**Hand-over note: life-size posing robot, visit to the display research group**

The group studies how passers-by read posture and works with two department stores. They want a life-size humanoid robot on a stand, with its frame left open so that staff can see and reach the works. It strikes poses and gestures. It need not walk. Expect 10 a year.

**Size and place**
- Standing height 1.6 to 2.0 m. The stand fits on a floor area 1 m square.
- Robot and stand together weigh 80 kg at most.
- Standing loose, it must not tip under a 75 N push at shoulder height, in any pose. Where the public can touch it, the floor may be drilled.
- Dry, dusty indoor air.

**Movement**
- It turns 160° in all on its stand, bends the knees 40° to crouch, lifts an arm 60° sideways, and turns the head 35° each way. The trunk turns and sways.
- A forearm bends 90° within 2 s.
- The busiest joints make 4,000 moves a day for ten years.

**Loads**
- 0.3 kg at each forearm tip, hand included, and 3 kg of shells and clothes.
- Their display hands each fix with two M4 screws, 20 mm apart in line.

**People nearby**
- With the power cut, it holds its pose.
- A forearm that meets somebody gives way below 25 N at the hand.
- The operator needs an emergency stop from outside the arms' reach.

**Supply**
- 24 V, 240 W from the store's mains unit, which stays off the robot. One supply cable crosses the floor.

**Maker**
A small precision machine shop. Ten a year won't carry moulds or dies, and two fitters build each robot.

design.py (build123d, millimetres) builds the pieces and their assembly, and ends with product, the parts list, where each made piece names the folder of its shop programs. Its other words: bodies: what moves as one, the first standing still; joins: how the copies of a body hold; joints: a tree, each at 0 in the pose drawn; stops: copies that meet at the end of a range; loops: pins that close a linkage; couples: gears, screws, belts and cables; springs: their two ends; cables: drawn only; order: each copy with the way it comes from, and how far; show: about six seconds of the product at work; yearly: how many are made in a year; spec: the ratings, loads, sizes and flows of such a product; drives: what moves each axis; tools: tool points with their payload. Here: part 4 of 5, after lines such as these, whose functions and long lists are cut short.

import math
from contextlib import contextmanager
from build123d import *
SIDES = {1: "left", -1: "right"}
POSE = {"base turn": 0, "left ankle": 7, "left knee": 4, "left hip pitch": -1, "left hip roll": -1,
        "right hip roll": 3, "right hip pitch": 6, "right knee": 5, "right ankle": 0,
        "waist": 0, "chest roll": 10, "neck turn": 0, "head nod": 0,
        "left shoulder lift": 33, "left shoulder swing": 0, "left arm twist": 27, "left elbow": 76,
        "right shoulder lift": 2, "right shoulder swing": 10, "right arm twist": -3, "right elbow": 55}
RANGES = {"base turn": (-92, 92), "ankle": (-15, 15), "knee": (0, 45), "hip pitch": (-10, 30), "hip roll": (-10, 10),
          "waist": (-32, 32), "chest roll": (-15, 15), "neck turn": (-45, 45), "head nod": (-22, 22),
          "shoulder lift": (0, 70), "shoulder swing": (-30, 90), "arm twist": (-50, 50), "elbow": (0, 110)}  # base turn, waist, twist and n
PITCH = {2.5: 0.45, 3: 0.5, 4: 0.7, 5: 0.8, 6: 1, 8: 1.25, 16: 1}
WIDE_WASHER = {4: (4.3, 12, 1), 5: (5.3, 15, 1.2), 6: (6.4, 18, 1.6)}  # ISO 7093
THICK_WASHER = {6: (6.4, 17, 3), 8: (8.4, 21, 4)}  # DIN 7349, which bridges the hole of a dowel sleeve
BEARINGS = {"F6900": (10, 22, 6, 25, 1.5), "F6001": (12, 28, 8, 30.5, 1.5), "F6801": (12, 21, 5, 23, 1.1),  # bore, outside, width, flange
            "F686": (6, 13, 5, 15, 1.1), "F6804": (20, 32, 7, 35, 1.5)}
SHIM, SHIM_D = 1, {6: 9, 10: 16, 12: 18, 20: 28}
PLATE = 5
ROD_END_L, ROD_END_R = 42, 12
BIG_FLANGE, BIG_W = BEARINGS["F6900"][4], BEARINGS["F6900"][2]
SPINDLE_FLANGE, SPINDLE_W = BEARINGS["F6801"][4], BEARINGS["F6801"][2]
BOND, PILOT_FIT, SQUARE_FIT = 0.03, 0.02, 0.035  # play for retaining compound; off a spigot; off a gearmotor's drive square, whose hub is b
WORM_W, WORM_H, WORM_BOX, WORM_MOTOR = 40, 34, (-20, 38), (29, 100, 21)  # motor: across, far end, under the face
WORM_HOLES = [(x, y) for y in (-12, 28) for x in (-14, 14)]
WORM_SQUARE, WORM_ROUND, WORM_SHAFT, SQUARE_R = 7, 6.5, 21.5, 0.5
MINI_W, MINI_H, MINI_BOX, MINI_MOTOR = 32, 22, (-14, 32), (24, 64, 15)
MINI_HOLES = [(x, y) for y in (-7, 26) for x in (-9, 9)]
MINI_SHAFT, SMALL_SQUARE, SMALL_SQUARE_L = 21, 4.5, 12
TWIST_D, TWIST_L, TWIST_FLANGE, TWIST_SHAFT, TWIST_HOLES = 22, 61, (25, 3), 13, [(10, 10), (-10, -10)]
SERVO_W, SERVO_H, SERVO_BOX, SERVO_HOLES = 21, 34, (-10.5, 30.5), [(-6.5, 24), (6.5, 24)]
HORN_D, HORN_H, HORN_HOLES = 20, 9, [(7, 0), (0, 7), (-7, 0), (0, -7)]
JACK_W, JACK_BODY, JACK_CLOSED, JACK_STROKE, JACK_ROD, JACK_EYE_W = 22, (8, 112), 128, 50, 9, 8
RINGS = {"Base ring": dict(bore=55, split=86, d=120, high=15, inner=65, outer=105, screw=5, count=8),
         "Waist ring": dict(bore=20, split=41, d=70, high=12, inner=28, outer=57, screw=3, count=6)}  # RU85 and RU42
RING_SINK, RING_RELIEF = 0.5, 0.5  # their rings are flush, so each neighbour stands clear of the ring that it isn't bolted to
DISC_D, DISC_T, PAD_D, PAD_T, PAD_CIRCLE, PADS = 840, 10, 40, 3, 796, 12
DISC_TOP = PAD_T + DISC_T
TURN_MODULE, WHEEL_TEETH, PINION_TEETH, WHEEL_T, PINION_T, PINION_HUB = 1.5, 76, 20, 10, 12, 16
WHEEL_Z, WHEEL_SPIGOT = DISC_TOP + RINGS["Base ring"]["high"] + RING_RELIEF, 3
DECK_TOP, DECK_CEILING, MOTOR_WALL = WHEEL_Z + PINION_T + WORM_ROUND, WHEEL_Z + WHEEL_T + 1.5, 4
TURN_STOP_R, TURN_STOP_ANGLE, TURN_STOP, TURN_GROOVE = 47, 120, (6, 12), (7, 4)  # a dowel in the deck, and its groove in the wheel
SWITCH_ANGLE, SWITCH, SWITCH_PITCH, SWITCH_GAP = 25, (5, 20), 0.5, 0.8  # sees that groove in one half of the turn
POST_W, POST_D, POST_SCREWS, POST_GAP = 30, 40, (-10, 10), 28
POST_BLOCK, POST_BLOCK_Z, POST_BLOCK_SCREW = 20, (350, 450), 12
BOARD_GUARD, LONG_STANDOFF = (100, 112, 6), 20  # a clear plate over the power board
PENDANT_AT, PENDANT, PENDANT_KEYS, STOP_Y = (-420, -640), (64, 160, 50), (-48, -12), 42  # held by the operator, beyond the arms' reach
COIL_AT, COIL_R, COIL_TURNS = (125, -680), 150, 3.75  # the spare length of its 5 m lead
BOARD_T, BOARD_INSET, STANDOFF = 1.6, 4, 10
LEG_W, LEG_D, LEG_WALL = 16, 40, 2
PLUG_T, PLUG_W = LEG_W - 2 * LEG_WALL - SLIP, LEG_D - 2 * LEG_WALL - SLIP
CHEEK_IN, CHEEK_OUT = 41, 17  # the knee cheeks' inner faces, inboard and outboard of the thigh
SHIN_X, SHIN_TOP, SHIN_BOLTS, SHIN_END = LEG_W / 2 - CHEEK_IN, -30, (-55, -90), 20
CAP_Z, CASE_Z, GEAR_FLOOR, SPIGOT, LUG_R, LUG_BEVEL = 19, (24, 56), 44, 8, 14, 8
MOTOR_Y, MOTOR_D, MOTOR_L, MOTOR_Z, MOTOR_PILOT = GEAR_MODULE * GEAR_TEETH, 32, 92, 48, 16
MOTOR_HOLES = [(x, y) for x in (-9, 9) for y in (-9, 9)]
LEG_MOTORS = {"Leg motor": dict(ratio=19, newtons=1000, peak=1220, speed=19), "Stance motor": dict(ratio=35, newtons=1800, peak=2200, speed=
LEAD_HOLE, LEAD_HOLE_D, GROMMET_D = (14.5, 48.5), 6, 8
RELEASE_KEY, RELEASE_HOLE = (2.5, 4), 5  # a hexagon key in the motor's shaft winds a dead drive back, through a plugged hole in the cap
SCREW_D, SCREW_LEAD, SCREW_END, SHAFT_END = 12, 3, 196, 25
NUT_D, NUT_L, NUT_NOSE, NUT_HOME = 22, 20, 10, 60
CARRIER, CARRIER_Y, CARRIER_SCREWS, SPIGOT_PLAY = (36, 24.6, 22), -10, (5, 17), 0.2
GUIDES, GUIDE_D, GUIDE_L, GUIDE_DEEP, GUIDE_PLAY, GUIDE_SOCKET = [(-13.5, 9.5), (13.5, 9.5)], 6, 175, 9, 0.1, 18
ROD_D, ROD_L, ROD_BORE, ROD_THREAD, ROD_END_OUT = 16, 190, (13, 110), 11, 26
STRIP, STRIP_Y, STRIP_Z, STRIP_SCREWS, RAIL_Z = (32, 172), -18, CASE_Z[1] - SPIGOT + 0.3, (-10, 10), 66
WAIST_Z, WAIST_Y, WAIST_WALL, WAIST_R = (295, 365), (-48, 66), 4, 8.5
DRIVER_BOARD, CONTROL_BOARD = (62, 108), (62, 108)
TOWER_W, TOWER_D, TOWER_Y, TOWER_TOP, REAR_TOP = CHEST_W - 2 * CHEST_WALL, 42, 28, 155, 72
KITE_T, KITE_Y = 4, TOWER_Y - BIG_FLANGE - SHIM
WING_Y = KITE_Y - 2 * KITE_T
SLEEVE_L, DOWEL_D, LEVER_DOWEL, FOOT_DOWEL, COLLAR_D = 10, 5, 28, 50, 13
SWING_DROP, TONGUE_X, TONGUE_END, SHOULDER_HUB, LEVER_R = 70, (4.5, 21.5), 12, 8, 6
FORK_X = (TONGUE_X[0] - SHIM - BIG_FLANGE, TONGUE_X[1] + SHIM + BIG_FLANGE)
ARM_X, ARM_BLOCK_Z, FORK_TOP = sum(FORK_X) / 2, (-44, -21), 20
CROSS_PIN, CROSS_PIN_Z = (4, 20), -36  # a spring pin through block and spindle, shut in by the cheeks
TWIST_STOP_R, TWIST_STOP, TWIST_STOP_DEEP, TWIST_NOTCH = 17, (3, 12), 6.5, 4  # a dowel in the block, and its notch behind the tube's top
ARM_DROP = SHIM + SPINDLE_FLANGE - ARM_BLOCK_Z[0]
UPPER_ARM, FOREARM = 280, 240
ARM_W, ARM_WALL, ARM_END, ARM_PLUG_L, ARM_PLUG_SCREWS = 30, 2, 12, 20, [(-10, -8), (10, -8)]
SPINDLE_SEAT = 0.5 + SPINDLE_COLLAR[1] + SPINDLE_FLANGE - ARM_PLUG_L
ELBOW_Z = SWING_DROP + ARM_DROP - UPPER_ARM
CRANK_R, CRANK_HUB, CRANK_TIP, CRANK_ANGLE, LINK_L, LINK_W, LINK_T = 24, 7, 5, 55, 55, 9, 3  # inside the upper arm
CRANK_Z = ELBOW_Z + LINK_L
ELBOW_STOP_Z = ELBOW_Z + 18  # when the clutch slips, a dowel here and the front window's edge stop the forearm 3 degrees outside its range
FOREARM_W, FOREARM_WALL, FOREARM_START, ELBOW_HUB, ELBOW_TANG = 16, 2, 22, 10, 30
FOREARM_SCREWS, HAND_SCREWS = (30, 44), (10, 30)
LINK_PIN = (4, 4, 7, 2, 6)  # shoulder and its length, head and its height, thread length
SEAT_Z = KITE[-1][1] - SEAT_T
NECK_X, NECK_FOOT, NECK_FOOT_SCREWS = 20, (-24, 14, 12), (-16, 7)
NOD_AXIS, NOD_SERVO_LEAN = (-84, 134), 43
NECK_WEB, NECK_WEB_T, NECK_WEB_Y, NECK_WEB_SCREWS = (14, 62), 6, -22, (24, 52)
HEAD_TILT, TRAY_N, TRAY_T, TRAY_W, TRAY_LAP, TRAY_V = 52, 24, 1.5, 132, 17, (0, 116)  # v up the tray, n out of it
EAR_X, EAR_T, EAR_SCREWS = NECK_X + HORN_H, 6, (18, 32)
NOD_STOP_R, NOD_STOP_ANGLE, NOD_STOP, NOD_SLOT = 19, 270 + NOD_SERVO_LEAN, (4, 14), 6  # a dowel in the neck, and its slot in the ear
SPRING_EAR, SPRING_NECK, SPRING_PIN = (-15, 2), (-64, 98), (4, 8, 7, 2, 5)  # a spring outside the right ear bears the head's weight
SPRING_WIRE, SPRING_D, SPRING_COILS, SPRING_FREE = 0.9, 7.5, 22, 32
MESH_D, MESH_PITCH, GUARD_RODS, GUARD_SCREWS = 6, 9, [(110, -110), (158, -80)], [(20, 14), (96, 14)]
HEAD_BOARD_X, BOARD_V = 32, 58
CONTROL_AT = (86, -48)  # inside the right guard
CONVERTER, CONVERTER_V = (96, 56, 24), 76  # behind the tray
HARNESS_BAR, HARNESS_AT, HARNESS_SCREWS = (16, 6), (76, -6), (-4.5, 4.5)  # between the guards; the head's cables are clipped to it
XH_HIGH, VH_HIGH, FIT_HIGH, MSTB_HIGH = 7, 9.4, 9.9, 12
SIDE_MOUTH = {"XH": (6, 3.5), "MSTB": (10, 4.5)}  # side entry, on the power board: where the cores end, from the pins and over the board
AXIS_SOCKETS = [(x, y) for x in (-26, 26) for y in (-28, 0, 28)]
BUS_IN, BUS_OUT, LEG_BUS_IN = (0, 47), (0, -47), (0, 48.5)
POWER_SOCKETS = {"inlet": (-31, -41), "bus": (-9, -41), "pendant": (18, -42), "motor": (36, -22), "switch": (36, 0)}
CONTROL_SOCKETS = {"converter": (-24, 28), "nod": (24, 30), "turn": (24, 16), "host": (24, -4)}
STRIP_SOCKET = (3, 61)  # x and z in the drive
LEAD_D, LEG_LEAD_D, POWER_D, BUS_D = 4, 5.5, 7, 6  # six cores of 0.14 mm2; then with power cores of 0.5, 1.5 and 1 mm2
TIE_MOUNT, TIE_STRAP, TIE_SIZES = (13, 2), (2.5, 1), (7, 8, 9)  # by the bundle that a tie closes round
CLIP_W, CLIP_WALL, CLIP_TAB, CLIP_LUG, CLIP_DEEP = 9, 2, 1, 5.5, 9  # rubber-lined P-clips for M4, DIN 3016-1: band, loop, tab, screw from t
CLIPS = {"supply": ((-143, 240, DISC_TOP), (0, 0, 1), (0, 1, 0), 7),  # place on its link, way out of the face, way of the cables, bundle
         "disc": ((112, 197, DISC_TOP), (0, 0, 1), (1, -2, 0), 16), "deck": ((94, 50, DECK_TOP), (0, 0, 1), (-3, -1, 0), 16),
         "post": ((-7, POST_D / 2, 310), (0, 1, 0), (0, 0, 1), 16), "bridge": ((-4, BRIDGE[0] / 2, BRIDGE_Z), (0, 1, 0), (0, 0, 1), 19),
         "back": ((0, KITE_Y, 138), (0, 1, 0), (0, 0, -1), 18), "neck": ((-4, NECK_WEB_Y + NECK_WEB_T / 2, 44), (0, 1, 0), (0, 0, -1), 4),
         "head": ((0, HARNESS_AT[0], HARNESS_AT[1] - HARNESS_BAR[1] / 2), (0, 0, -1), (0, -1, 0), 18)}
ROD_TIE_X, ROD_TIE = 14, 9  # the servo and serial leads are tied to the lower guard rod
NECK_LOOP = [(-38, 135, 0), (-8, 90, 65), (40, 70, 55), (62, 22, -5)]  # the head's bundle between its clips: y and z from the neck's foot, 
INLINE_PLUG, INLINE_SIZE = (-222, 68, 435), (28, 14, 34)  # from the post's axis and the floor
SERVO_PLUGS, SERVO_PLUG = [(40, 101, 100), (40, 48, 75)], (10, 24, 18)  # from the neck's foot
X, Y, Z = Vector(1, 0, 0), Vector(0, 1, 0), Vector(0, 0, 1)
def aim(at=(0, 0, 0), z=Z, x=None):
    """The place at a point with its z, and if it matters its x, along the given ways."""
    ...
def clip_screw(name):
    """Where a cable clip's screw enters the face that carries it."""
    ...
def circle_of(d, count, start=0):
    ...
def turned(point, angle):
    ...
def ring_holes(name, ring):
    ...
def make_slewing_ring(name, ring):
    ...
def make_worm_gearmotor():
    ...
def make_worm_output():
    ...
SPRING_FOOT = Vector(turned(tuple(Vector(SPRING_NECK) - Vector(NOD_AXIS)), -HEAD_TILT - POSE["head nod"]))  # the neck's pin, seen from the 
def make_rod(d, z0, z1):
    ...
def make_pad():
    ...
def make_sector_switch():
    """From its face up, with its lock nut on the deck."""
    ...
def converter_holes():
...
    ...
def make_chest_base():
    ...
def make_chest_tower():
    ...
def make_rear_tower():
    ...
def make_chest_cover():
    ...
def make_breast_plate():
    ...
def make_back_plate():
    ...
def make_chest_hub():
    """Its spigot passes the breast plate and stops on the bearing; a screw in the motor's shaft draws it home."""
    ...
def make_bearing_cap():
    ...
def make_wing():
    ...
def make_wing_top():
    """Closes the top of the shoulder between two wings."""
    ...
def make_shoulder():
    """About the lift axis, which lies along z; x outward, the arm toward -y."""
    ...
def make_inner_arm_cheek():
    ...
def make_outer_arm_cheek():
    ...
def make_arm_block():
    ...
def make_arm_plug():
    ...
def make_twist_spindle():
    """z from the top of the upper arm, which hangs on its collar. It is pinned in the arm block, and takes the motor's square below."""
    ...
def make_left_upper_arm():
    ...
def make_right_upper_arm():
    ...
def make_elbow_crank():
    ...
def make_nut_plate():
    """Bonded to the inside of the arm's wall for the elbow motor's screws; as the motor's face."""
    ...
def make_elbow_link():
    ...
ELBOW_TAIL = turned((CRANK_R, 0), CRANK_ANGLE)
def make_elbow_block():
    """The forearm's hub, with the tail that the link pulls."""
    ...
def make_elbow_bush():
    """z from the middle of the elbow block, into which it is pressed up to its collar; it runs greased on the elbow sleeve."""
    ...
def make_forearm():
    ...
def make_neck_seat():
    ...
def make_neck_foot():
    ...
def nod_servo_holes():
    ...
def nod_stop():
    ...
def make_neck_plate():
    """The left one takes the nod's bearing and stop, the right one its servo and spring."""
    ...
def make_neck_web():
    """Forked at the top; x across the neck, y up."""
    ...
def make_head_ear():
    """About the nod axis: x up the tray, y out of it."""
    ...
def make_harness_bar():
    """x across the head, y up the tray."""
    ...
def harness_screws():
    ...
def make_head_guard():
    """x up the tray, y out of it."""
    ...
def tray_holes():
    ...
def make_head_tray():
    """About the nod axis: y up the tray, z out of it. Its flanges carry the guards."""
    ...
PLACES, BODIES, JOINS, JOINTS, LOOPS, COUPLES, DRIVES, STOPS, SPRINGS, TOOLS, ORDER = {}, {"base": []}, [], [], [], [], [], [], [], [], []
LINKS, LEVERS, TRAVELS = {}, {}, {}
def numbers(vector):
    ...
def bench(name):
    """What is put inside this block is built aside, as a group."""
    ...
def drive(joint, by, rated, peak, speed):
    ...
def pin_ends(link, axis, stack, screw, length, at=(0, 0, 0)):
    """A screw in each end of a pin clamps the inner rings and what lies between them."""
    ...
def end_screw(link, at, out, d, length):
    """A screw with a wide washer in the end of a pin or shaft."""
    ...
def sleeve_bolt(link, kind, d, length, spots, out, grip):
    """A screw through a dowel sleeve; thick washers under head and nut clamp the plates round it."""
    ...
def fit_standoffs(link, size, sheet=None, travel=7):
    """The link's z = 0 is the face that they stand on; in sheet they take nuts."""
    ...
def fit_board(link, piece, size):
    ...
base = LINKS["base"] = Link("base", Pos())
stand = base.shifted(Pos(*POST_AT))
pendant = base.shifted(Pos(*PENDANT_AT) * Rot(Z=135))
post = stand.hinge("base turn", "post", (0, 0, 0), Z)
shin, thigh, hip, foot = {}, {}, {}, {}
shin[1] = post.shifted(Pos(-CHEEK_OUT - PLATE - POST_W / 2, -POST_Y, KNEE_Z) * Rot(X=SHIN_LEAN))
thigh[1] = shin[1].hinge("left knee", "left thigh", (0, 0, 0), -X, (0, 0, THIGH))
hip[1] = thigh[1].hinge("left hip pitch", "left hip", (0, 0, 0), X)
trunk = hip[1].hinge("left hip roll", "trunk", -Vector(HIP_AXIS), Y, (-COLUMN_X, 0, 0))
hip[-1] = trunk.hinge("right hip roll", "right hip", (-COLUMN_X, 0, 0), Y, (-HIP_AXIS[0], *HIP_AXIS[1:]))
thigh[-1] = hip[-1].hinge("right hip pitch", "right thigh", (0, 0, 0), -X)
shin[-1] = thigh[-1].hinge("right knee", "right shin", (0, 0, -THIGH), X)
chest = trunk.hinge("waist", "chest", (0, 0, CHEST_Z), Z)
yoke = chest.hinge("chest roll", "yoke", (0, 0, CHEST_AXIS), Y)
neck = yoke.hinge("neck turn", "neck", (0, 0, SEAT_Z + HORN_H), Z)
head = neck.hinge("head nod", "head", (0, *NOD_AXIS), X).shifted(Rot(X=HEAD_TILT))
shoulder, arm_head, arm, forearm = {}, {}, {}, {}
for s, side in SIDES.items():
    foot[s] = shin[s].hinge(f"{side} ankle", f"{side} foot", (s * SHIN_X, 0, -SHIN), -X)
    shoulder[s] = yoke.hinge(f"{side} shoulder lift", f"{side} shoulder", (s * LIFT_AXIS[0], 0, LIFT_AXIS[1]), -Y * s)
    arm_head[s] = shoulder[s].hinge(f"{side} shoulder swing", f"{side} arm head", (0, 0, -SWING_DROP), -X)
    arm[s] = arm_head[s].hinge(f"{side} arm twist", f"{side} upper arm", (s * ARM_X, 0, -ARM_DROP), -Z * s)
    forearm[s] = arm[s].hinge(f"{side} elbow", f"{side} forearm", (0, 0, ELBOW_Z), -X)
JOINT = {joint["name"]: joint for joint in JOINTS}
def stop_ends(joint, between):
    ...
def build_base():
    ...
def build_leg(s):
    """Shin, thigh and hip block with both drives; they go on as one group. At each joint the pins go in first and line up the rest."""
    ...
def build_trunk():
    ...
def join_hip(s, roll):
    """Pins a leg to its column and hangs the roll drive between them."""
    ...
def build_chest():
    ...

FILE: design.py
def build_arm(s):
    side, out = SIDES[s], X * s
    joint, fork, upper, lower = shoulder[s], arm_head[s], arm[s], forearm[s]
    elbow = POSE[f"{side} elbow"]
    crank = upper.shifted(Pos(0, 0, CRANK_Z) * Rot(X=-elbow), f"{side} elbow crank")
    tail = turned(ELBOW_TAIL, -elbow)
    link = upper.shifted(Pos(0, tail[0], ELBOW_Z + tail[1]), f"{side} elbow link")
    upper.joint(crank.body, crank.body, (0, 0, CRANK_Z), -X, range=JOINT[f"{side} elbow"]["range"])
    lower.joint(link.body, link.body, (s * (PLUG_T + LINK_PIN[1]) / 2, *ELBOW_TAIL), X, range=JOINT[f"{side} elbow"]["range"])
    LOOPS.append({"between": [link.body, crank.body], "at": crank.point((s * (PLUG_T + LINK_PIN[1]) / 2, *ELBOW_TAIL)), "axis": upper.way(X)})
    with bench(f"{side} forearm") as forearm_group:
        block = lower.put("Elbow block", z=X, x=Y)
        JOINS.append([lower.put("Elbow bush", z=out, x=Y, come=-out, travel=25), block, "press"])
        lower.step([lower.copy("Elbow sleeve", (-SPACERS["Elbow sleeve"][2] / 2, 0, 0), X, Y, upper.body)], X, 30)
        lower.put("Forearm", come=-Z, travel=40)
        lower.screws("Button", 3, 8, [(0, FOREARM_W / 2, -z) for z in FOREARM_SCREWS], Y)
    arm_way = Vector(0, *ELBOW_TAIL).normalized()
    with bench(f"{side} crank") as crank_group:
        crank.put("Elbow crank", z=X, x=arm_way)
        crank.screws("Set", 4, 4, [arm_way * -((SMALL_SQUARE - SQUARE_FIT) / 2 + 4)], -arm_way)
    with bench(f"{side} twist drive") as twist_group:
        plug = upper.put("Arm plug")
        axle = fork.shifted(Pos(s * ARM_X, 0, -ARM_DROP))
        upper.bearing("F6801", plug, fork.body, (0, 0, 0), Z)
        axle.parts("Twist spacer", [(0, 0, SPINDLE_FLANGE - SPINDLE_W)], -Z, 20)
        upper.bearing("F6801", plug, fork.body, (0, 0, SPINDLE_SEAT), -Z)
        axle.put("Twist spindle", come=-Z, travel=45)
        twist = upper.unit("Twist gearmotor", "Twist gearmotor shaft", fork.body, (0, 0, -ARM_PLUG_L), Z, X, -Z, 40, turn=s * POSE[f"{side} arm twist"])
        upper.screws("Cap", 2.5, 8, [(x, y, -ARM_PLUG_L - TWIST_FLANGE[1]) for x, y in TWIST_HOLES], -Z)
    with bench(f"{side} arm block") as block_group:
        head_block = fork.put("Arm block", (s * ARM_X, 0, 0))
        dowel = fork.put("Twist stop", (s * ARM_X, TWIST_STOP_R, ARM_BLOCK_Z[0] + TWIST_STOP_DEEP), -Z, come=-Z, travel=15)
        JOINS.append([dowel, head_block, "press"])
    with bench(f"{side} upper arm") as upper_group:
        bone = upper.put(f"{side.title()} upper arm")
        JOINS.append([upper.put("Nut plate", (-s * (ARM_W / 2 - ARM_WALL), 0, CRANK_Z), out, -Y * s, out, 4, [Y * 40]), bone, "glue"])
        upper.step([twist_group], Z, 90)
        for face in (-1, 1):
            upper.screws("Button", 3, 6, [(x, face * ARM_W / 2, z) for x, z in ARM_PLUG_SCREWS], Y * face)
        upper.step([forearm_group], -Z, 50)
        JOINS.append([upper.put("Elbow stop", (-ARM_W / 2, 0, ELBOW_STOP_Z), X, Y, out, 35), bone, "press"])
        upper.put("Elbow pin", (0, 0, ELBOW_Z), X, Y, out, 40)
        pin_ends(upper, X, ARM_W, 4, 8, (0, 0, ELBOW_Z))
        upper.step([crank_group], Y, 40)
        motor = [upper.copy("Elbow gearmotor", (-s * ARM_W / 2, 0, CRANK_Z), out, -Y * s), crank.copy("Elbow gearmotor shaft", (-s * ARM_W / 2, 0, 0), out, -arm_way)]
        upper.step(motor, -out, 40)
        upper.screws("Cap", 3, 28, [(-s * (ARM_W / 2 + MINI_H), y, CRANK_Z - z) for y, z in MINI_HOLES], -out)
        JOINS.append([upper.put("Pilot bush", (s * ARM_W / 2, 0, CRANK_Z), out, Y, out, 10), bone, "glue"])
        link.put("Elbow link", (s * (PLUG_T + LINK_PIN[1]) / 2 - LINK_T / 2, 0, 0), X, Y, Y, 30)
        for end in (lower, crank):
            end.put("Link pin", (s * PLUG_T / 2, *ELBOW_TAIL), out, come=out, travel=12)
        axle.parts("Shim 12", [(0, 0, SPINDLE_FLANGE)], Z, 25)
        fork.step([block_group], Z, 30)
        JOINS.append([fork.put("Cross pin", (s * ARM_X - CROSS_PIN[1] / 2, 0, CROSS_PIN_Z), X, Y, out, 25), head_block, "press"])
    cheeks = {}
    with bench(f"{side} swing drive") as cheeks[0]:
        cheek = fork.put("Inner arm cheek", (s * (FORK_X[0] - PLATE), 0, 0), out, Y * s)
        fork.bearing("F6900", cheek, joint.body, (s * FORK_X[0], 0, 0), out)
        swing = fork.unit("Worm gearmotor", "Worm gearmotor output", joint.body, (s * (FORK_X[0] - PLATE), 0, 0), out, -Y * s, -out, 30, turn=s * POSE[f"{side} shoulder swing"])
        fork.screws("Sunk", 4, 12, [(s * FORK_X[0], x, -y) for x, y in WORM_HOLES[:2]], out)
        joint.parts("Shim 10", [(s * (TONGUE_X[0] - SHIM), 0, -SWING_DROP)], out, 20)
    with bench(f"{side} swing idler") as cheeks[1]:
        cheek = fork.put("Outer arm cheek", (s * (FORK_X[1] + PLATE), 0, 0), -out, -Y * s)
        fork.bearing("F6900", cheek, joint.body, (s * FORK_X[1], 0, 0), -out)
    fork.step([cheeks[0]], -out, 20)
    end = TONGUE_X[1] + SHIM + BIG_W
    joint.put("Trunnion sleeve", (s * (end - SLEEVE_L), 0, -SWING_DROP), out, come=out, travel=12)
    joint.parts("Shim 10", [(s * TONGUE_X[1], 0, -SWING_DROP)], out)
    fork.step([upper_group], out, 60)
    fork.step([cheeks[1]], out, 20)
    fork.screws("Button", 4, 40, [(s * (FORK_X[1] + PLATE), x, -y) for x, y in WORM_HOLES[2:]], out)
    end_screw(joint, (s * end, 0, -SWING_DROP), out, 4, 20)
    stop_ends(f"{side} arm twist", [bone, dowel])
    drive(f"{side} shoulder swing", swing, 8, 10, 60)
    drive(f"{side} arm twist", twist, 1.5, 2, 60)
    drive(f"{side} elbow", motor, 2.5, 3, 60)
    TOOLS.append({"on": f"Forearm-{len(PLACES['Forearm'])}", "at": lower.point((0, 0, -FOREARM)), "payload_kg": 0.3})


def build_head():
    ears, converter, _ = tray_holes()
    top = TRAY_N + TRAY_T
    with bench("right guard") as guard:
        head.put("Head guard", (-TRAY_W / 2 - TRAY_T, 0, 0), X, Y)
        plate = LINKS["control board"] = head.shifted(aim((-TRAY_W / 2, *CONTROL_AT), X, -Z))
        fit_standoffs(plate, CONTROL_BOARD, TRAY_T)
        fit_board(plate, "Control board", CONTROL_BOARD)
    with bench("head") as group:
        head.put("Head tray")
        for s, side in SIDES.items():
            LINKS[f"{side} head board"] = head.shifted(Pos(s * HEAD_BOARD_X, BOARD_V, top))
            fit_standoffs(LINKS[f"{side} head board"], DRIVER_BOARD, TRAY_T, 20)
        head.put("Converter", (0, CONVERTER_V, TRAY_N), come=-Z, travel=150)
        head.screws("Button", 3, 8, [(x, v, top) for x, v in converter], Z)
        head.put("Head guard", (TRAY_W / 2, 0, 0), X, Y, X, 20)
        head.step([guard], -X, 40)
        for s in SIDES:
            for v, n in GUARD_SCREWS:
                head.put("Nut M3", (s * (TRAY_W / 2 - TRAY_T), v, n), -X * s, come=-X * s, travel=3, then=[-Z * 160])
            head.screws("Button", 3, 8, [(s * (TRAY_W / 2 + TRAY_T), v, n) for v, n in GUARD_SCREWS], X * s)
        head.step([head.copy("Guard rod", (0, v, n), X, Y) for v, n in GUARD_RODS], -Z, 50)
        head.put("Harness bar", (0, *HARNESS_AT), come=Y, travel=100)
        for s in SIDES:
            head.screws("Button", 3, 8, [(s * (TRAY_W / 2 + TRAY_T), v, n) for v, n in GUARD_RODS + harness_screws()], X * s)
    neck.parts("Shim 20", [(0, 0, -SHIM)], Z)  # the head's weight goes into the bearing, not into the servo
    neck.put("Neck foot", come=Z, travel=20)
    neck.screws("Cap", 3, 18, [(x, y, NECK_FOOT[2]) for x, y in HORN_HOLES], Z)
    sides = {}
    for s, side in SIDES.items():
        with bench(f"{side} neck plate") as sides[s]:
            plate = neck.put("Neck plate", (s * NECK_X - PLATE * (s < 0), 0, 0), X, Y)
            if s > 0:
                neck.bearing("F6900", plate, "head", (NECK_X + PLATE, *NOD_AXIS), X)
                dowel = neck.put("Nod stop", (NECK_X, *nod_stop()), X, Y, X, 15)
                JOINS.append([dowel, plate, "press"])
            else:
                servo = [neck.copy("Head servo", (-NECK_X, *NOD_AXIS), -X, Vector(0, *turned((1, 0), NOD_SERVO_LEAN))), head.copy("Head servo horn", (-NECK_X, 0, 0), -X, Y)]
                neck.step(servo, X, 20)
                neck.screws("Button", 3, 12, [(-NECK_X - PLATE, y, z) for y, z in nod_servo_holes()], -X)
        neck.step([sides[s]], X * s, 50)
        neck.screws("Button", 3, 10, [(s * (NECK_X + PLATE), y, NECK_FOOT[2] / 2) for y in NECK_FOOT_SCREWS], X * s)
    neck.put("Neck web", (0, NECK_WEB_Y, 0), -Y, come=-Y, travel=40)
    for s in SIDES:
        neck.screws("Button", 3, 10, [(s * (NECK_X + PLATE), NECK_WEB_Y, z) for z in NECK_WEB_SCREWS], X * s)
    drive("head nod", servo, 1.5, 3, 60)
    with bench("idler ear") as ear:
        idler = head.put("Head ear", (EAR_X, 0, 0), X, Y)
        head.parts("Trunnion sleeve", [(EAR_X, 0, 0)], -X)
        head.screws("Button", 4, 16, [(EAR_X - SLEEVE_L, 0, 0)], -X)
    head.step([ear], X, 20)
    head.put("Head ear", (-EAR_X - EAR_T, 0, 0), X, Y, -X, 20)
    head.screws("Button", 3, 12, [(-EAR_X - EAR_T, v, n) for v, n in HORN_HOLES], -X)
    stop_ends("head nod", [idler, dowel])
    neck.parts("Standoff", [(-NECK_X - PLATE, *SPRING_NECK)], -X)
    face, hooks = -EAR_X - EAR_T, -EAR_X - EAR_T - SPRING_PIN[1] / 2 - 0.5
    way = Vector(0, *tuple(Vector(SPRING_EAR) - SPRING_FOOT)[:2]).normalized()
    spring = neck.shifted(Pos(0, *NOD_AXIS) * Rot(X=HEAD_TILT + POSE["head nod"])).put("Nod spring", (hooks, SPRING_FOOT.X, SPRING_FOOT.Y), way, X.cross(way), -X, 20)
    neck.parts("Spring anchor", [(face, *SPRING_NECK)], -X, 15)
    head.parts("Spring anchor", [(face, *SPRING_EAR)], -X, 15)
    SPRINGS.append({"copy": spring, "from": [neck.body, neck.point((hooks, *SPRING_NECK))], "to": [head.body, head.point((hooks, *SPRING_EAR))]})
    head.step([group], Z, 200)
    head.screws("Button", 3, 8, [(x, v, top) for x, v in ears], Z)
    for s, side in SIDES.items():
        fit_board(LINKS[f"{side} head board"], "Arm board", DRIVER_BOARD)


def lay_out():
    build_base()
    leg, roll = build_leg(1)
    shin[1].step([leg], -X, 60)
    sleeve_bolt(shin[1], "Cap", 8, 140, [(CHEEK_OUT + PLATE + POST_W + POST_BLOCK, 0, z) for z in SHIN_BOLTS], X, STRUT_STACK + POST_W + POST_BLOCK)
    trunk.step([build_trunk()], Z, 80)
    join_hip(1, roll)
    leg, roll = build_leg(-1)
    trunk.step([leg], -X, 100)
    join_hip(-1, roll)
    build_chest()
    for s in SIDES:
        build_arm(s)
    build_head()
    post.put("Inline plug", INLINE_PLUG, come=Y)
    neck.step([neck.copy("Servo plug", at) for at in SERVO_PLUGS], X)
    pendant.step([pendant.copy("Pendant"), pendant.copy("Stop button", (0, STOP_Y, PENDANT[2]))], Z)
    # An arm must be lifted at least as far as the chest rolls toward it, or its forearm meets the hip roll drive
    JOINT["chest roll"]["after"] = {"right shoulder lift": -RANGES["chest roll"][0] - POSE["right shoulder lift"]}


lay_out()

# ================================================================ pieces
ALU, SECTION, SHEET, STEEL = "aluminium 6061-T6", "aluminium 6063-T6", "aluminium 5052-H32", "mild steel S235"
BRIGHT = "aluminium"
MADE = {  # material and finish
    **{name: (SECTION, BRIGHT) for name in ("Shin", "Thigh", "Hip block", "Column", "Left upper arm", "Right upper arm", "Forearm")},
    **{name: (ALU, BRIGHT) for name in ("Deck", "Post", "Post block", "Ankle", "Sole", "Knee cheek", "Knee bar", "Drive hanger", "Drive cap", "Nut carrier",
                                        "Hip yoke", "Waist case", "Chest base", "Chest tower", "Rear tower", "Wing top",
                                        "Column bridge", "Waist plate", "Breast plate", "Back plate", "Wing", "Shoulder", "Inner arm cheek", "Outer arm cheek", "Arm block",
                                        "Arm plug", "Elbow block", "Neck seat", "Neck foot", "Neck plate", "Neck web", "Head ear", *SPACERS, "Wing stay", "Guard rod",
                                        "Actuator collar", "Harness bar")},
    **{name: ("aluminium 7075-T6", BRIGHT) for name in ("Thigh head", "Thigh foot")},
    **{name: ("alloy steel 42CrMo4", "steel") for name in ("Hip pin", "Strut pin", *STUDS)},
    **{name: ("stainless steel 303", "stainless steel") for name in ("Roll pin", "Lift pin", "Elbow pin", "Push rod", "Trunnion sleeve", "Chest sleeve",
                                                                      "Roll sleeve", "Eye sleeve", "Hanger spacer", "Elbow sleeve", "Waist stop",
                                                                      "Post sleeve", "Shin sleeve", "Hanger sleeve")},
    **{name: ("steel C45", "blackened steel") for name in ("Turn wheel", "Turn pinion", "Drive gear", "Twist spindle", "Elbow crank", "Waist hub", "Chest hub")},
    **{name: (STEEL, "zinc steel") for name in ("Foot doubler", "Head doubler", "Nut plate")},
    **{name: ("FR4", "green plastic") for name in ("Power board", "Driver board", "Arm board", "Control board", "Hip sensor strip", "Knee sensor strip", "Roll sensor strip")},
    **{name: ("phosphor bronze", "bronze") for name in ("Elbow link", "Elbow bush", "Guide bush", "Eye bush")},
    "Base disc": (STEEL, "#3d3418 paint"), "Gear case": (ALU, "#161616 paint"), "Chest cover": (SHEET, "#161616 paint"),
    "Board bracket": (SHEET, BRIGHT), "Head tray": (SHEET, BRIGHT), "Head guard": (SHEET, BRIGHT), "Drive cover": ("PA12", "#161616 plastic"),
    "Bearing cap": (SHEET, BRIGHT), "Board guard": ("acrylic", "clear")}


def thread(d, start, way, length, male=False, pitch=None):
    return {"male": male, "d": d, "pitch": pitch or PITCH[d], "from": list(start), "to": numbers(Vector(start) + way * length)}


def bought(name, finish, grams, threads=(), **more):
    return {"bought": name, "finish": finish, "grams": grams, **({"threads": list(threads)} if threads else {}), **more}


WORM = "worm gear motor 24 V 25 W, 500:1, 12 rpm, 8 N m, self-locking, with absolute angle sensor on the output shaft"
MINI = "worm gear motor 24 V 8 W, 400:1, 12 rpm, 2.5 N m, self-locking, with a 3.5 N m slip clutch ahead of its absolute angle sensor, hardened shaft with square and pilot to order"
# The twist motor's 1.2 mN m of drag, through 540:1 at 58%, holds 1.1 N m unpowered; a bent forearm with its hand asks 0.9
TWIST = "planetary gear motor 22 mm, 24 V 6 W, 540:1, 11 rpm, 1.5 N m, holds 1.1 N m unpowered, with encoder, shaft squared to order"
STATION = "hand-held pendant with latching emergency stop (two break contacts, 24 V 3 A), reset key and start key, on a 5 m lead"
PLANETARY = {name: f"planetary gear motor 32 mm, 24 V 70 W, {motor['ratio']}:1, shaft end with hexagon socket to order" for name, motor in LEG_MOTORS.items()}
SERVO = "serial bus robot servo 6 V 9 W, metal gears, 3 N m stall, with angle read-back and set speed"
JACK = "linear actuator 24 V 12 W, 300 N, 15 mm/s, stroke 50, self-locking, with potentiometer and end switches"
LEAD = "lead screw Tr12x3 with bronze nut, self-locking, end machined to order"
STROKE_POT = "conductive-plastic linear position sensor 10 k, travel 100, slot sealed by lips, rated for 20 million cycles"
GEAR_THREAD = [thread(5, (0, 0, SHAFT_END), Z, 7.5, True)]
BOUGHT = {
    "Worm gearmotor": bought(WORM, "steel", 340, [thread(4, (x, y, 0), -Z, 10) for x, y in WORM_HOLES]),
    "Worm gearmotor output": bought(WORM, "steel", 20, [thread(4, (0, 0, WORM_SHAFT), -Z, 12)]),
    "Elbow gearmotor": bought(MINI, "steel", 150), "Elbow gearmotor shaft": bought(MINI, "steel", 8),
    "Twist gearmotor": bought(TWIST, "steel", 110), "Twist gearmotor shaft": bought(TWIST, "steel", 5),
    **{name: bought(kind, "steel", 370, [thread(3, (x, y, MOTOR_Z), Z, 8) for x, y in MOTOR_HOLES]) for name, kind in PLANETARY.items()},
    **{f"{name} shaft": bought(kind, "steel", 12, GEAR_THREAD) for name, kind in PLANETARY.items()},
    "Head servo": bought(SERVO, "black plastic", 62, [thread(3, (x, y, 0), -Z, 8) for x, y in SERVO_HOLES]),
    "Head servo horn": bought(SERVO, BRIGHT, 8, [thread(3, (x, y, HORN_H), -Z, 7.5) for x, y in HORN_HOLES]),
    "Lift actuator": bought(JACK, "#161616 plastic", 110), "Lift actuator rod": bought(JACK, "#202020 paint", 18),
    "Lead screw": bought(LEAD, "steel", 105, GEAR_THREAD), "Lead nut": bought(LEAD, "bronze", 55, [thread(16, (0, 0, 0), Z, NUT_NOSE, True)], material="phosphor bronze"),
    "Stroke potentiometer": bought(STROKE_POT, "steel", 14), "Potentiometer slider": bought(STROKE_POT, "black plastic", 1),
    "Rod end": bought("rod end M8 male, ISO 12240-4 K", "zinc steel", 28, [thread(8, (-ROD_END_L, 0, 0), X, 25, True)]),
    "Rod end ball": bought("rod end M8 male, ISO 12240-4 K", "steel", 10),
    **{f"Bearing {size} {ring}": {"bought": f"flanged ball bearing {size}ZZ {bore}x{d}x{wide}", "finish": "steel", "material": "bearing steel 100Cr6"}
       for size, (bore, d, wide, *_) in BEARINGS.items() for ring in ("inner", "outer")},
    **{f"{name} {ring}": {"bought": f"crossed roller bearing {size['bore']}x{size['d']}x{size['high']}", "finish": "steel", "material": "bearing steel 100Cr6",
                          "threads": [thread(size["screw"], (x, y, size["high"]), -Z, size["high"]) for x, y in ring_holes(name, ring) if ring == "inner"]}
       for name, size in RINGS.items() for ring in ("inner", "outer")},
    **{f"Thrust bearing {part}": {"bought": "thrust ball bearing F8-16M 8x16x5", "finish": "steel", "material": "bearing steel 100Cr6"} for part in ("race", "washer")},
    "Plain bush": {"bought": "sintered bronze bush 8x10x5, oiled", "finish": "bronze", "material": "phosphor bronze"},
    **{f"Shim {bore}": {"bought": f"shim ring {bore}x{d}x{SHIM}", "finish": "steel"} for bore, d in SHIM_D.items()},
    **{name: bought(f"hexagon standoff M3x{length}, male and female", "nickel", length // 5, [thread(3, (0, 0, 0), -Z, 6, True), thread(3, (0, 0, length), -Z, 7)])
       for name, length in (("Standoff", STANDOFF), ("Long standoff", LONG_STANDOFF))},
    "Pilot bush": {"bought": "flanged sintered bronze bush 4x7x5, oiled", "finish": "bronze", "material": "phosphor bronze"},
    **{f"Wide washer M{d}": {"bought": f"washer ISO 7093 M{d}", "finish": "zinc steel"} for d in WIDE_WASHER},
    **{f"Thick washer M{d}": {"bought": f"washer DIN 7349 M{d}", "finish": "zinc steel"} for d in THICK_WASHER},
    **{name: bought(f"shoulder screw {size[0]}x{size[1]} M3, low head", "steel", 1, [thread(3, (0, 0, 0), -Z, size[4], True)])
       for name, size in (("Link pin", LINK_PIN), ("Spring anchor", SPRING_PIN))},
    # Fitted at 44 it pulls 18 N on a lever of 15, against the head's 0.27 N m; from stop to stop it is 38 to 50 long
    "Nod spring": {"bought": f"extension spring {SPRING_WIRE}x{SPRING_D}, free length {SPRING_FREE}, 1.06 N/mm, initial tension 5 N", "finish": "steel", "material": "spring steel"},
    **{name: {"bought": f"hardened dowel pin ISO 8734 {d}x{length}", "finish": "steel", "material": "bearing steel 100Cr6"}
       for name, (d, length) in (("Lever dowel", (DOWEL_D, LEVER_DOWEL)), ("Foot dowel", (DOWEL_D, FOOT_DOWEL)), ("Turn stop", TURN_STOP), ("Twist stop", TWIST_STOP),
                                 ("Nod stop", NOD_STOP), ("Elbow stop", (DOWEL_D, ARM_W)))},
    "Cross pin": {"bought": f"spring pin ISO 8752 {CROSS_PIN[0]}x{CROSS_PIN[1]}", "finish": "blackened steel", "material": "spring steel"},
    "Guide rod": {"bought": f"hardened and ground shaft {GUIDE_D} h6 x {GUIDE_L}", "finish": "steel", "material": "bearing steel 100Cr6"},
    "Magnet": {"bought": "MAGNET 4x3"}, "Floor pad": {"bought": f"FOOT {PAD_D}x{PAD_T}"},
    "Rod wiper": bought("rod wiper 16x22x4", "black rubber", 1, material="rubber NBR"),
    "Pendant": bought(STATION, "#f0d010 plastic", 260), "Stop button": bought(STATION, "#c0281e plastic", 40),
    "Sector switch": bought("inductive proximity switch M5x0.5, range 1.5 mm, 24 V 10 mA, NPN, with lock nut and lead", "nickel", 4,
                            [thread(SWITCH[0], (0, 0, 0), Z, SWITCH[1], True, SWITCH_PITCH)]),
    "Grommet": bought("slit grommet 5.5x8x5", "black rubber", 1, material="rubber"),
    "Blanking plug": bought(f"blanking plug for a {RELEASE_HOLE} mm hole", "black rubber", 0.2, material="rubber"),
    **{f"Cable clip {size}": bought(f"rubber-lined P-clip DIN 3016-1 {size}x{CLIP_W}", "black rubber", 2 + size // 4, material="mild steel S235") for *_, size in CLIPS.values()},
    "Rod tie": bought("cable tie 2.5", "black plastic", 0.3),
    **{f"Cable tie {size}": bought("cable tie 2.5 on an adhesive mount 13x13", "black plastic", 1) for size in TIE_SIZES},
    "Inline plug": bought("inline plug and socket, 5 poles, keyed and latched, 16 A, for 0.14 to 1.5 mm2, with a cord grip in each half", "#d8d0a8 plastic", 14),
    "Servo plug": bought("servo plug and socket, 3 poles, with retaining clip", "#f0d010 plastic", 4),
    "Converter": bought("DC converter 24 V to 6 V 5 A, 30 W", BRIGHT, 190, [thread(3, (x, y, 0), -Z, 7) for x, y in converter_holes()])}
STANDARDS = {"Cap screw": "ISO4762", "Button screw": "ISO7380", "Sunk screw": "ISO10642", "Set screw": "ISO4026",
             "Lock nut": "ISO10511", "Thin nut": "ISO4035", "Nut": "ISO4032", "Washer": "ISO7089"}
PLANNED_THREADS = {"Push rod": [thread(16, (0, 0, 0), Z, ROD_THREAD, True), thread(8, (0, 0, ROD_L), -Z, 19)], "Nut carrier": [thread(16, (0, 0, 0), Z, CARRIER[2])]}


def entry(name):
    if name in MADE:
        threads = {"threads": PLANNED_THREADS[name]} if name in PLANNED_THREADS else {}
        return {"folder": name.lower().replace(" ", "_"), "material": MADE[name][0], "finish": MADE[name][1], **threads}
    kind, _, size = name.rpartition(" ")
    return BOUGHT.get(name) or {"bought": f"{STANDARDS[kind]} {size}", **({"finish": "zinc steel"} if kind == "Button screw" else {})}


def copies(name, piece):
    return [place * piece for place in PLACES[name]]


# ================================================================ cables
CABLES = []
BLACK, GREY, PALE, ORANGE, RED = "black rubber", "#8c8c84 plastic", "#d8d0a8 plastic", "#f07818 plastic", "#c0281e plastic"


def along(link, *points, shift=(0, 0, 0)):
    """Stations of a cable on one link."""
    return [(link, Vector(p) + Vector(shift), None) for p in points]


def terminal(link, at, out):
    """A cable's end, and the way it leaves there; or a station that it passes that way."""
    return [(link, Vector(at), Vector(out))]


def socket(board, at, high=XH_HIGH):
    return terminal(LINKS[board], (*at, STANDOFF + BOARD_T + high), Z)


def side_socket(name, kind, out):
    """A cable's end at the power board's edge, under the guard."""
    ahead, high = SIDE_MOUTH[kind]
    return terminal(LINKS["power board"], Vector(*POWER_SOCKETS[name], STANDOFF + BOARD_T + high) + out * ahead, out)


def cable(d, finish, *runs):
    stations = [station for run in runs for station in run]
    points, through = [Vector(link.point(p)) for link, p, _ in stations], []
    for k, (link, _, out) in enumerate(stations):
        if out is None:
            way = sum(((b - a).normalized() for a, b in zip(points[max(k - 1, 0):k + 1], points[max(k - 1, 0) + 1:k + 2])), Vector())
        else:
            way = Vector(link.way(out)) * (-1 if k == len(stations) - 1 else 1)
        through.append([link.body, [round(v, 2) for v in points[k]], [round(v, 3) for v in way.normalized()]])
    CABLES.append({"d": d, "finish": finish, "through": through})


def lanes(link, middle, out, way):
    """Gives the station of a cable that lies so far across and out from a bundle's middle, running with or against way."""
    return lambda across=0, up=0, sense=1: terminal(link, middle + out.cross(way) * across + out * up, way * sense)


def tie(host, link, at, out, way, size):
    """Ties light leads to a copy."""
    JOINS.append([link.put(f"Cable tie {size}", at, out, way, out, 20), host, "glue"])
    return lanes(link, Vector(at) + out * (TIE_MOUNT[1] + size / 2), out, way)


def clip(name, link):
    """Clamps a cable or bundle, so that no pull reaches a plug."""
    at, out, way, size = CLIPS[name]
    out, way = Vector(out), Vector(way).normalized()
    link.put(f"Cable clip {size}", at, out, way, out, 20)
    link.screws("Button", 4, 8, [clip_screw(name) + out * CLIP_TAB], out)
    return lanes(link, Vector(at) + out * (CLIP_WALL + size / 2), out, way)


supply_clip, disc_clip, deck_clip, post_clip = clip("supply", base), clip("disc", base), clip("deck", stand), clip("post", post)
bridge_clip, back_clip, neck_clip, head_clip = clip("bridge", trunk), clip("back", yoke), clip("neck", neck), clip("head", head)
thigh_ties = [tie("Thigh-1", thigh[1], (0, LEG_D / 2, z), Y, Z, 7) for z in (-320, -200)]
JOINS.append([head.copy("Rod tie", (ROD_TIE_X, *GUARD_RODS[0]), X, -Y), "Guard rod-1", "tie"])
ORDER.append({"put": ["Rod tie-1"], "in_place": "tied"})
rod_tie = lanes(head, Vector(ROD_TIE_X, *GUARD_RODS[0]) - Y * (PINS["Guard rod"][0] + ROD_TIE) / 2, -Y, X)
BRIDGE_LANES, BACK_LANES = circle_of(13, 7, -90), circle_of(13.4, 10, 18)  # round the bus cable

def wire_base():
    """What is fast to the base lies flat behind the deck, and rises where the left foot never comes; there a loose length takes the turn."""
    board, r = LINKS["power board"], POWER_D / 2
    top, lane = DISC_TOP + r, r + 0.1
    floor = along(base, (-1122, -95, r), (-926, -32, r), (-789, -48, r), (-630, -31, r), (-500, -27, r), (-455, 30, 10), (-410, 36, top + 1), (-352, 20, top),
                  (-291, 30, top), (-233, 78, top), (-165, 112, top))
    slack = terminal(base, (-174, 355, top), (-1, 3, 0)) + along(base, (-190, 428, 40), (-156, 396, 104), (-80, 278, 222), (-6, 170, 342))  # past the clip, for the base's turn
    cable(POWER_D, PALE, floor, supply_clip(), slack, terminal(post, Vector(INLINE_PLUG) - Z * INLINE_SIZE[2] / 2, -Z))
    cable(POWER_D, BLACK, terminal(post, Vector(INLINE_PLUG) + (4, 0, INLINE_SIZE[2] / 2), Z), terminal(post, (-190, 80, 482), (1, 0.4, 0)), along(post, (-120, 92, 425), (-40, 68, 385)),
          post_clip(-lane, sense=-1), along(post, (-lane - 4, 60, 220), (-6, 88, 150)), along(stand, (43, 40, 96)), deck_clip(-lane, sense=-1),
          terminal(stand, (117, 80, 48), (0, 2, -1)), terminal(stand, (70, 104, top), -X), terminal(stand, (-95, 92, top), -X),
          disc_clip(-lane, sense=-1), side_socket("inlet", "MSTB", -Y))
    cable(POWER_D, BLACK, side_socket("bus", "MSTB", -Y), disc_clip(lane),
          terminal(stand, (-95, 100, top), X), terminal(stand, (70, 112, top), X), terminal(stand, (125, 80, 48), (0, -2, 1)), deck_clip(lane),
          along(stand, (42, 28, 96)), along(post, (-2, 76, 146), (lane - 4, 60, 220)), post_clip(lane), along(shin[1], (8, 48, -100), (3, 36, -25)),
          *(station() for station in thigh_ties), along(thigh[1], (0, 48, -115), (0, 98, -78)), along(hip[1], (0, 112, -10)), along(trunk, (55, 85, 55)), bridge_clip(),
          along(trunk, (-8, 85, 205), (-12, 142, 250)), socket("leg board", LEG_BUS_IN, MSTB_HIGH))
    (x, y), = on_turn_motor([(WORM_MOTOR[0] / 2 - 1.5, WORM_MOTOR[1] - 6)])
    flat = DISC_TOP + LEAD_D / 2
    cable(LEAD_D, BLACK, terminal(stand, (x, y, DECK_TOP + WORM_MOTOR[2]), X + Y), along(stand, (152, -20, 45)), terminal(stand, (140, 40, flat), Y),
          along(stand, (128, 92, flat)), terminal(stand, (80, 119, flat), -X), terminal(stand, (-90, 108, flat), -X), disc_clip(2, -5.5, -1),
          along(board, (34, -82, 6)), terminal(board, (66, -42, 12), Y), side_socket("motor", "XH", X))
    x, y = turned((TURN_STOP_R, 0), SWITCH_ANGLE)
    cable(3, GREY, terminal(stand, (x, y, WHEEL_Z + WHEEL_T + SWITCH_GAP + SWITCH[1]), Z), terminal(stand, (x - 3, y + 11, 70), (-1, 4, 0)), along(stand, (32, 66, 54)),
          terminal(stand, (-5, 84, flat), -X), terminal(stand, (-98, 85, flat), -X), disc_clip(-2, -5.2, -1),
          along(board, (20, -100, 2), (56, -72, 2)), terminal(board, (70, -24, 8), Y), side_socket("switch", "XH", X))
    d = 5
    flat, steps = DISC_TOP + d / 2, round(COIL_TURNS * 8)
    coil = [terminal(base, Vector(*COIL_AT, d / 2 + (d + 0.2) * k / 8) + Vector(turned((-COIL_R, 0), 45 * k)), turned((0, -1), 45 * k)) for k in range(steps + 1)]
    cable(d, BLACK, side_socket("pendant", "XH", -Y), along(board, (16, -92, 19)), disc_clip(0, 5.2), along(stand, (-124, 92, 28)),
          terminal(stand, (-122, 30, flat), -Y), along(base, (110, -120, flat), (20, -280, flat)), terminal(base, (-20, -415, flat), -Y), terminal(base, (-25, -480, d / 2), -Y),
          *coil, along(base, (-25, -535, 10), (-190, -545, d / 2), (-270, -520, 4)), terminal(pendant, (0, -PENDANT[1] / 2 - 24, PENDANT[2] / 4), -Y))


def wire_legs():
    """Each drive's cable leaves by the hole in its cap, and climbs behind the trunk to the board on the left column."""
    # Inside, four of its cores go on to the sensor strip, and into their plug once they have passed the holes; they are drawn as a lead of their own
    x, y = LEAD_HOLE
    drives = [(s, name) for s in (1, -1) for name in ("hip", "knee", "roll")]
    for (s, name), at, lane in zip(drives, AXIS_SOCKETS, BRIDGE_LANES[1:]):
        case = LINKS[f"{SIDES[s]} {name} drive case"]
        inside = terminal(case, (8.5, MOTOR_Y + 8.5, MOTOR_Z + MOTOR_L - 1), (1, 1, -1.5)) + terminal(case, (x, y, 118), -Z)
        inside += terminal(case, (x, y, CASE_Z[1] + 8), -Z) + terminal(case, (x, y, CAP_Z - 2), -Z)
        if name == "roll":
            climb = along(trunk, *{1: [(117, 20, -7), (134, 28, 10), (124, 40, 40)], -1: [(-107, 1, -4), (-108, 22, -1), (-116, 36, 34)]}[s], (s * 65, 52, 58))
        elif (name == "hip") == (s > 0):
            climb = along(hip[s], (57, 38, -42), (60, 70, -26), (45, 98, 8)) + along(trunk, (s * 60 + 10, 75, 60))
        else:
            climb = along(hip[s], (-20, 38, -39), (-19, 70, -30), (-18, 99, -4)) + along(trunk, (s * 50, 68, 60))
        above = along(LINKS["leg board"], (at[0] - 24, at[1] - 4, 46 + 7 * (at[0] > 0)))
        cable(LEG_LEAD_D, GREY, inside, climb, bridge_clip(*lane), above, socket("leg board", at, FIT_HIGH))
        cable(1.8, GREY, terminal(case, (STRIP_SOCKET[0] + 3, STRIP_Y + BOARD_T + 2, STRIP_SOCKET[1]), X), terminal(case, (17.5, -4, 59), Y), terminal(case, (17.5, 10, 58), Y),
              terminal(case, (17.5, MOTOR_Y, 58), Y), terminal(case, (x + 1, y - LEG_LEAD_D / 2, CASE_Z[1] + 3), -Y))


def from_head(board, at, lane, high=XH_HIGH):
    """From a socket over the crown to the clip in the head, and down the back of the neck, where the bundle hangs loose enough for nod and turn."""
    link, layer_up = LINKS[board], 4.5 * (lane // 5)
    across, up = BACK_LANES[(4 - lane) % 10] if lane < 10 else (0, 0)
    rise = 12 if high == XH_HIGH else 18
    u, n = math.copysign(max(abs(at[0]) - 6 - (28 - at[1]) / 7, 0), at[0]), STANDOFF + BOARD_T + high + rise
    x = (head.frame.inverse() * link.frame).position.X + u
    start = socket(board, at, high) + terminal(link, ((at[0] + u) / 2, at[1] + rise + 2, n), (u - at[0], 14, 0)) + terminal(link, (u, 54, n), Y) * (at[1] < 40)
    crown = along(head, (0.9 * x, 138 + layer_up, 26), (0.4 * x - 0.6 * across, 122 + layer_up, -12 - up)) + head_clip(across, up)
    loop = [station for y, z, lean in NECK_LOOP for station in terminal(neck, Vector(-across, y, z) + Vector(0, *turned((up, 0), lean)), (0, *turned((0, -1), lean)))]
    return start + crown + loop + back_clip(across, up)


def wire_arm(s, starts):
    lift, swing, twist, elbow = starts
    wing_tie = tie(f"Wing-{3 - s}", yoke, (s * 112, WING_Y + KITE_T, 100), Y, X * s, 9)
    arm_tie = tie(f"{SIDES[s].title()} upper arm-1", arm[s], (0, ARM_W / 2, -38), Y, -Z, 8)
    cable(LEAD_D, ORANGE, lift, along(yoke, (s * 40, 40, 92), (s * 66, 32, 56)), terminal(LINKS[f"{SIDES[s]} lift drive case"], (s * JACK_W / 2, 12, 52), X * s))
    arch = lambda y, *lane: (along(yoke, (s * 45, y + 10, 102)) + wing_tie(*lane) + along(yoke, (s * 165, y + 2, 112))
                             + along(shoulder[s], (s * 46, y, 6), (s * 55, y, -45)) + along(arm_head[s], (s * 32, y + 4, -20)))
    rear = s * (FORK_X[0] - PLATE - WORM_MOTOR[2])
    cable(LEAD_D, BLACK, swing, arch(26, -2 * s, -1.3), along(arm_head[s], (s * 4, 36, -85), (rear, 14, -122)), terminal(arm_head[s], (rear, 0, -WORM_MOTOR[1]), -Z))
    cable(LEAD_D, BLACK, twist, arch(26 + LEAD_D, 0, 2.3), arm_tie(-2 * s), terminal(arm[s], (s * 2, 25, -64), -Z), terminal(arm[s], (0, TWIST_D / 2, 3 - ARM_PLUG_L - TWIST_L), Y))
    rear, end = -s * (ARM_W / 2 + MINI_MOTOR[2]), CRANK_Z - MINI_MOTOR[1]
    cable(LEAD_D, ORANGE, elbow, arch(26 + 4 * LEAD_D, 2 * s, -1.3),
          arm_tie(2 * s), along(arm[s], (-s * 13, 27, -85), (-s * 15, 38, -135), (rear + s * 6, 31, end + 12)), terminal(arm[s], (rear, MINI_MOTOR[0] / 2 - 1.5, end + 5), Y))


def wire_upper_body():
    starts = {s: [from_head(f"{side} head board", at, 5 * (s < 0) + k) for k, at in enumerate(AXIS_SOCKETS[:0:-1])] for s, side in SIDES.items()}
    for s in SIDES:
        wire_arm(s, starts[s][:4])
    cable(LEAD_D, RED, starts[1][4], along(yoke, (12, 52, 75)), along(chest, (32, 88, 50)), along(trunk, (30, 120, 362), (8, 124, 346)),
          terminal(trunk, (0, WORM_MOTOR[1], WAIST_Z[1] - RING_RELIEF - WAIST_WALL - WORM_MOTOR[2]), Y))
    cable(LEAD_D, PALE, starts[-1][4], along(yoke, (-10, 52, 75)), along(chest, (-20, 88, 50)), along(trunk, (-22, 92, 335), (-12, 60, 318), (5, -35, 318), (2, -72, 348)),
          along(chest, (-24, -86, -6), (-22, -72, 18), (-22.5, -56, 50), (-22.3, -53, 95)), terminal(chest, (-WORM_MOTOR[0] / 2, -TOWER_Y - PLATE - WORM_MOTOR[2], 125), (-1, 0, -2)))
    cable(BUS_D, BLACK, from_head("left head board", BUS_IN, 12, VH_HIGH), along(yoke, (16, 55, 60)), along(chest, (44, 86, 30)), along(trunk, (52, 86, 360), (14, 82, 312), (-14, 64, 280)),
          socket("leg board", BUS_OUT, VH_HIGH))


def wire_head():
    cable(BUS_D, PALE, socket("left head board", BUS_OUT, VH_HIGH), terminal(head, (0, 8, 66), -X), socket("right head board", BUS_OUT, VH_HIGH))
    cable(BUS_D, RED, socket("right head board", BUS_IN, VH_HIGH), terminal(head, (-32, 124, 62), Y), along(head, (-26, 147, 22), (-22, 140, -28)), socket("control board", BUS_IN, VH_HIGH))
    cable(LEAD_D, RED, socket("control board", CONTROL_SOCKETS["converter"]), along(head, (-33, 124, -16), (-38, 124, 6)), terminal(head, (-40, CONVERTER_V + CONVERTER[1] / 2, TRAY_N - 10), Y))
    cable(2.5, RED, socket("control board", CONTROL_SOCKETS["host"]), along(head, (-18, 94, -90)), rod_tie(3, 0), along(head, (46, 116, -78), (58, 146, -2), (72, 120, 12), (72, 74, 8), (71, 50, -34), (69, 3, -62)),
          along(neck, (40, 5, 40)), along(yoke, (35, 38, 130), (36, 50, 60)), along(trunk, (56, 84, 400), (62, 70, 330), (56, 58, 225), (20, 44, 175)),
          bridge_clip(*BRIDGE_LANES[0], -1), along(trunk, (-12, 48, 60), (-44, 84, -24), (-62, 100, -120), (-70, 100, -240), (-74, 90, -350)),
          terminal(post, (-200, 100, 503), X), terminal(post, (-170, 100, 524), Z), terminal(post, (-184, 96, 538), -X), along(post, (-204, 84, 518)),
          terminal(post, Vector(INLINE_PLUG) + (-4, 0, INLINE_SIZE[2] / 2), Z))
    for k, name in enumerate(("nod", "turn")):
        (x, y, z), grow = SERVO_PLUGS[k], 10 * k
        cable(LEAD_D, ORANGE, socket("control board", CONTROL_SOCKETS[name]), along(head, (-16, 108 - grow, -94)), rod_tie(-1, 4 * k - 2),
              along(head, (38, 100 - grow / 2, -128)), along(neck, (40, 140, 132 + grow), (40, 185, 140), (40, 208 - grow, 120), (40, 165, 100 - 3 * grow), shift=(grow / 2, 0, 0)), terminal(neck, (x, y + SERVO_PLUG[1] / 2, z), Y))
        if name == "nod":
            way = Vector(0, *turned((0, 1), 180 + NOD_SERVO_LEAN))
            end = along(neck, (26, 62, 93), (16, 28, 42)) + terminal(neck, (2, 2, 20), (-1, -3, 0)) + terminal(neck, (-4, -15, 38), Z) + neck_clip(sense=-1) + along(neck, (-3, -20, 72)) + terminal(neck, Vector(0, *NOD_AXIS) + way * SERVO_BOX[1], way)
        else:
            end = along(neck, (44, 6, 60)) + along(yoke, (68, 0, 184), (62, 0, 146)) + terminal(yoke, (SERVO_BOX[1], 0, SEAT_Z - 22), X)  # a bow that takes the neck's turn
        cable(LEAD_D, ORANGE, terminal(neck, (x, y - SERVO_PLUG[1] / 2, z), -Y), end)


wire_base()
wire_legs()
wire_upper_body()
wire_head()

if __name__ == "__main__":
    assembly = Compound(children=[
        *copies("Base disc", make_base_disc()),  # Base disc
        *copies("Turn wheel", make_turn_wheel()),  # Turn wheel
        *copies("Post", make_post()),  # Post
        *copies("Post block", make_post_block()),  # Post block
        *copies("Deck", make_deck()),  # Deck
        *copies("Turn pinion", make_turn_pinion()),  # Turn pinion
        *copies("Power board", make_power_board()),  # Power board
        *copies("Board guard", make_board_guard()),  # Board guard
        *copies("Drive cap", make_drive_cap()),  # Drive cap
        *copies("Eye bush", make_spacer("Eye bush")),  # Eye bush
        *copies("Eye sleeve", make_spacer("Eye sleeve")),  # Eye sleeve
        *copies("Hip sensor strip", make_sensor_strip()),  # Hip sensor strip
        *copies("Knee sensor strip", make_sensor_strip()),  # Knee sensor strip
        *copies("Roll sensor strip", make_sensor_strip()),  # Roll sensor strip
        *copies("Drive cover", make_drive_cover()),  # Drive cover
        *copies("Guide bush", make_guide_bush()),  # Guide bush
        *copies("Gear case", make_gear_case()),  # Gear case
        *copies("Drive gear", make_drive_gear()),  # Drive gear
        *copies("Nut carrier", make_nut_carrier()),  # Nut carrier
        *copies("Push rod", make_push_rod()),  # Push rod
        *copies("Ankle", make_ankle()),  # Ankle
        *copies("Sole", make_sole()),  # Sole
        *copies("Knee cheek", make_knee_cheek()),  # Knee cheek
        *copies("Hip block", make_hip_block()),  # Hip block
        *copies("Hip yoke", make_hip_yoke()),  # Hip yoke
        *copies("Thigh", make_thigh()),  # Thigh
        *copies("Thigh head", make_thigh_head()),  # Thigh head
        *copies("Thigh foot", make_thigh_foot()),  # Thigh foot
        *copies("Long knee spacer", make_spacer("Long knee spacer")),  # Long knee spacer
        *copies("Knee spacer", make_spacer("Knee spacer")),  # Knee spacer
        *copies("Knee bar", make_knee_bar()),  # Knee bar
        *copies("Shin", make_shin()),  # Shin
        *copies("Shin spacer", make_spacer("Shin spacer")),  # Shin spacer
        *copies("Post sleeve", make_spacer("Post sleeve")),  # Post sleeve
        *copies("Shin sleeve", make_spacer("Shin sleeve")),  # Shin sleeve
        *copies("Knee pin", make_stud("Knee pin")),  # Knee pin
        *copies("Strut pin", make_pin("Strut pin")),  # Strut pin
        *copies("Strut spacer", make_spacer("Strut spacer")),  # Strut spacer
        *copies("Hip spacer", make_spacer("Hip spacer")),  # Hip spacer
        *copies("Hip pin", make_pin("Hip pin")),  # Hip pin
        *copies("Drive stud", make_stud("Drive stud")),  # Drive stud
        *copies("Hanger spacer", make_spacer("Hanger spacer")),  # Hanger spacer
        *copies("Drive hanger", make_drive_hanger()),  # Drive hanger
        *copies("Hanger sleeve", make_spacer("Hanger sleeve")),  # Hanger sleeve
        *copies("Waist case", make_waist_case()),  # Waist case
        *copies("Waist hub", make_waist_hub()),  # Waist hub
        *copies("Waist stop", make_spacer("Waist stop")),  # Waist stop
        *copies("Column bridge", make_column_bridge()),  # Column bridge
        *copies("Column", make_column()),  # Column
        *copies("Foot doubler", make_foot_doubler()),  # Foot doubler
        *copies("Head doubler", make_head_doubler()),  # Head doubler
        *copies("Board bracket", make_board_bracket()),  # Board bracket
        *copies("Driver board", make_driver_board()),  # Driver board
        *copies("Roll sleeve", make_spacer("Roll sleeve")),  # Roll sleeve
        *copies("Roll pin", make_pin("Roll pin")),  # Roll pin
        *copies("Yoke spacer", make_spacer("Yoke spacer")),  # Yoke spacer
        *copies("Column spacer", make_spacer("Column spacer")),  # Column spacer
        *copies("Waist plate", make_waist_plate()),  # Waist plate
        *copies("Chest base", make_chest_base()),  # Chest base
        *copies("Chest tower", make_chest_tower()),  # Chest tower
        *copies("Rear tower", make_rear_tower()),  # Rear tower
        *copies("Neck seat", make_neck_seat()),  # Neck seat
        *copies("Wing", make_wing()),  # Wing
        *copies("Shoulder", make_shoulder()),  # Shoulder
        *copies("Wing stay", make_pin("Wing stay")),  # Wing stay
        *copies("Wing top", make_wing_top()),  # Wing top
        *copies("Bearing cap", make_bearing_cap()),  # Bearing cap
        *copies("Lift pin", make_pin("Lift pin")),  # Lift pin
        *copies("Breast plate", make_breast_plate()),  # Breast plate
        *copies("Chest hub", make_chest_hub()),  # Chest hub
        *copies("Back plate", make_back_plate()),  # Back plate
        *copies("Actuator collar", make_actuator_collar()),  # Actuator collar
        *copies("Chest sleeve", make_spacer("Chest sleeve")),  # Chest sleeve
        *copies("Chest cover", make_chest_cover()),  # Chest cover
        *copies("Elbow block", make_elbow_block()),  # Elbow block
        *copies("Elbow sleeve", make_spacer("Elbow sleeve")),  # Elbow sleeve
        *copies("Forearm", make_forearm()),  # Forearm
        *copies("Elbow crank", make_elbow_crank()),  # Elbow crank
        *copies("Arm plug", make_arm_plug()),  # Arm plug
        *copies("Twist spacer", make_spacer("Twist spacer")),  # Twist spacer
        *copies("Twist spindle", make_twist_spindle()),  # Twist spindle
        *copies("Left upper arm", make_left_upper_arm()),  # Left upper arm
        *copies("Nut plate", make_nut_plate()),  # Nut plate
        *copies("Elbow bush", make_elbow_bush()),  # Elbow bush
        *copies("Elbow pin", make_pin("Elbow pin")),  # Elbow pin
        *copies("Elbow link", make_elbow_link()),  # Elbow link
        *copies("Inner arm cheek", make_inner_arm_cheek()),  # Inner arm cheek
        *copies("Outer arm cheek", make_outer_arm_cheek()),  # Outer arm cheek
        *copies("Trunnion sleeve", make_spacer("Trunnion sleeve")),  # Trunnion sleeve
        *copies("Arm block", make_arm_block()),  # Arm block
        *copies("Right upper arm", make_right_upper_arm()),  # Right upper arm
        *copies("Head guard", make_head_guard()),  # Head guard
        *copies("Control board", make_control_board()),  # Control board
        *copies("Head tray", make_head_tray()),  # Head tray
        *copies("Guard rod", make_pin("Guard rod")),  # Guard rod
        *copies("Harness bar", make_harness_bar()),  # Harness bar
        *copies("Neck foot", make_neck_foot()),  # Neck foot
        *copies("Neck plate", make_neck_plate()),  # Neck plate
        *copies("Neck web", make_neck_web()),  # Neck web
        *copies("Head ear", make_head_ear()),  # Head ear
        *copies("Arm board", make_arm_board()),  # Arm board
        *copies("Floor pad", make_pad()),  # Floor pad
        *copies("Base ring outer", make_slewing_ring("Base ring", "outer")),  # Base ring outer
        *copies("Base ring inner", make_slewing_ring("Base ring", "inner")),  # Base ring inner
        *copies("Worm gearmotor", make_worm_gearmotor()),  # Worm gearmotor
        *copies("Worm gearmotor output", make_worm_output()),  # Worm gearmotor output
        *copies("Turn stop", make_rod(TURN_STOP[0], 0, TURN_STOP[1])),  # Turn stop
        *copies("Sector switch", make_sector_switch()),  # Sector switch
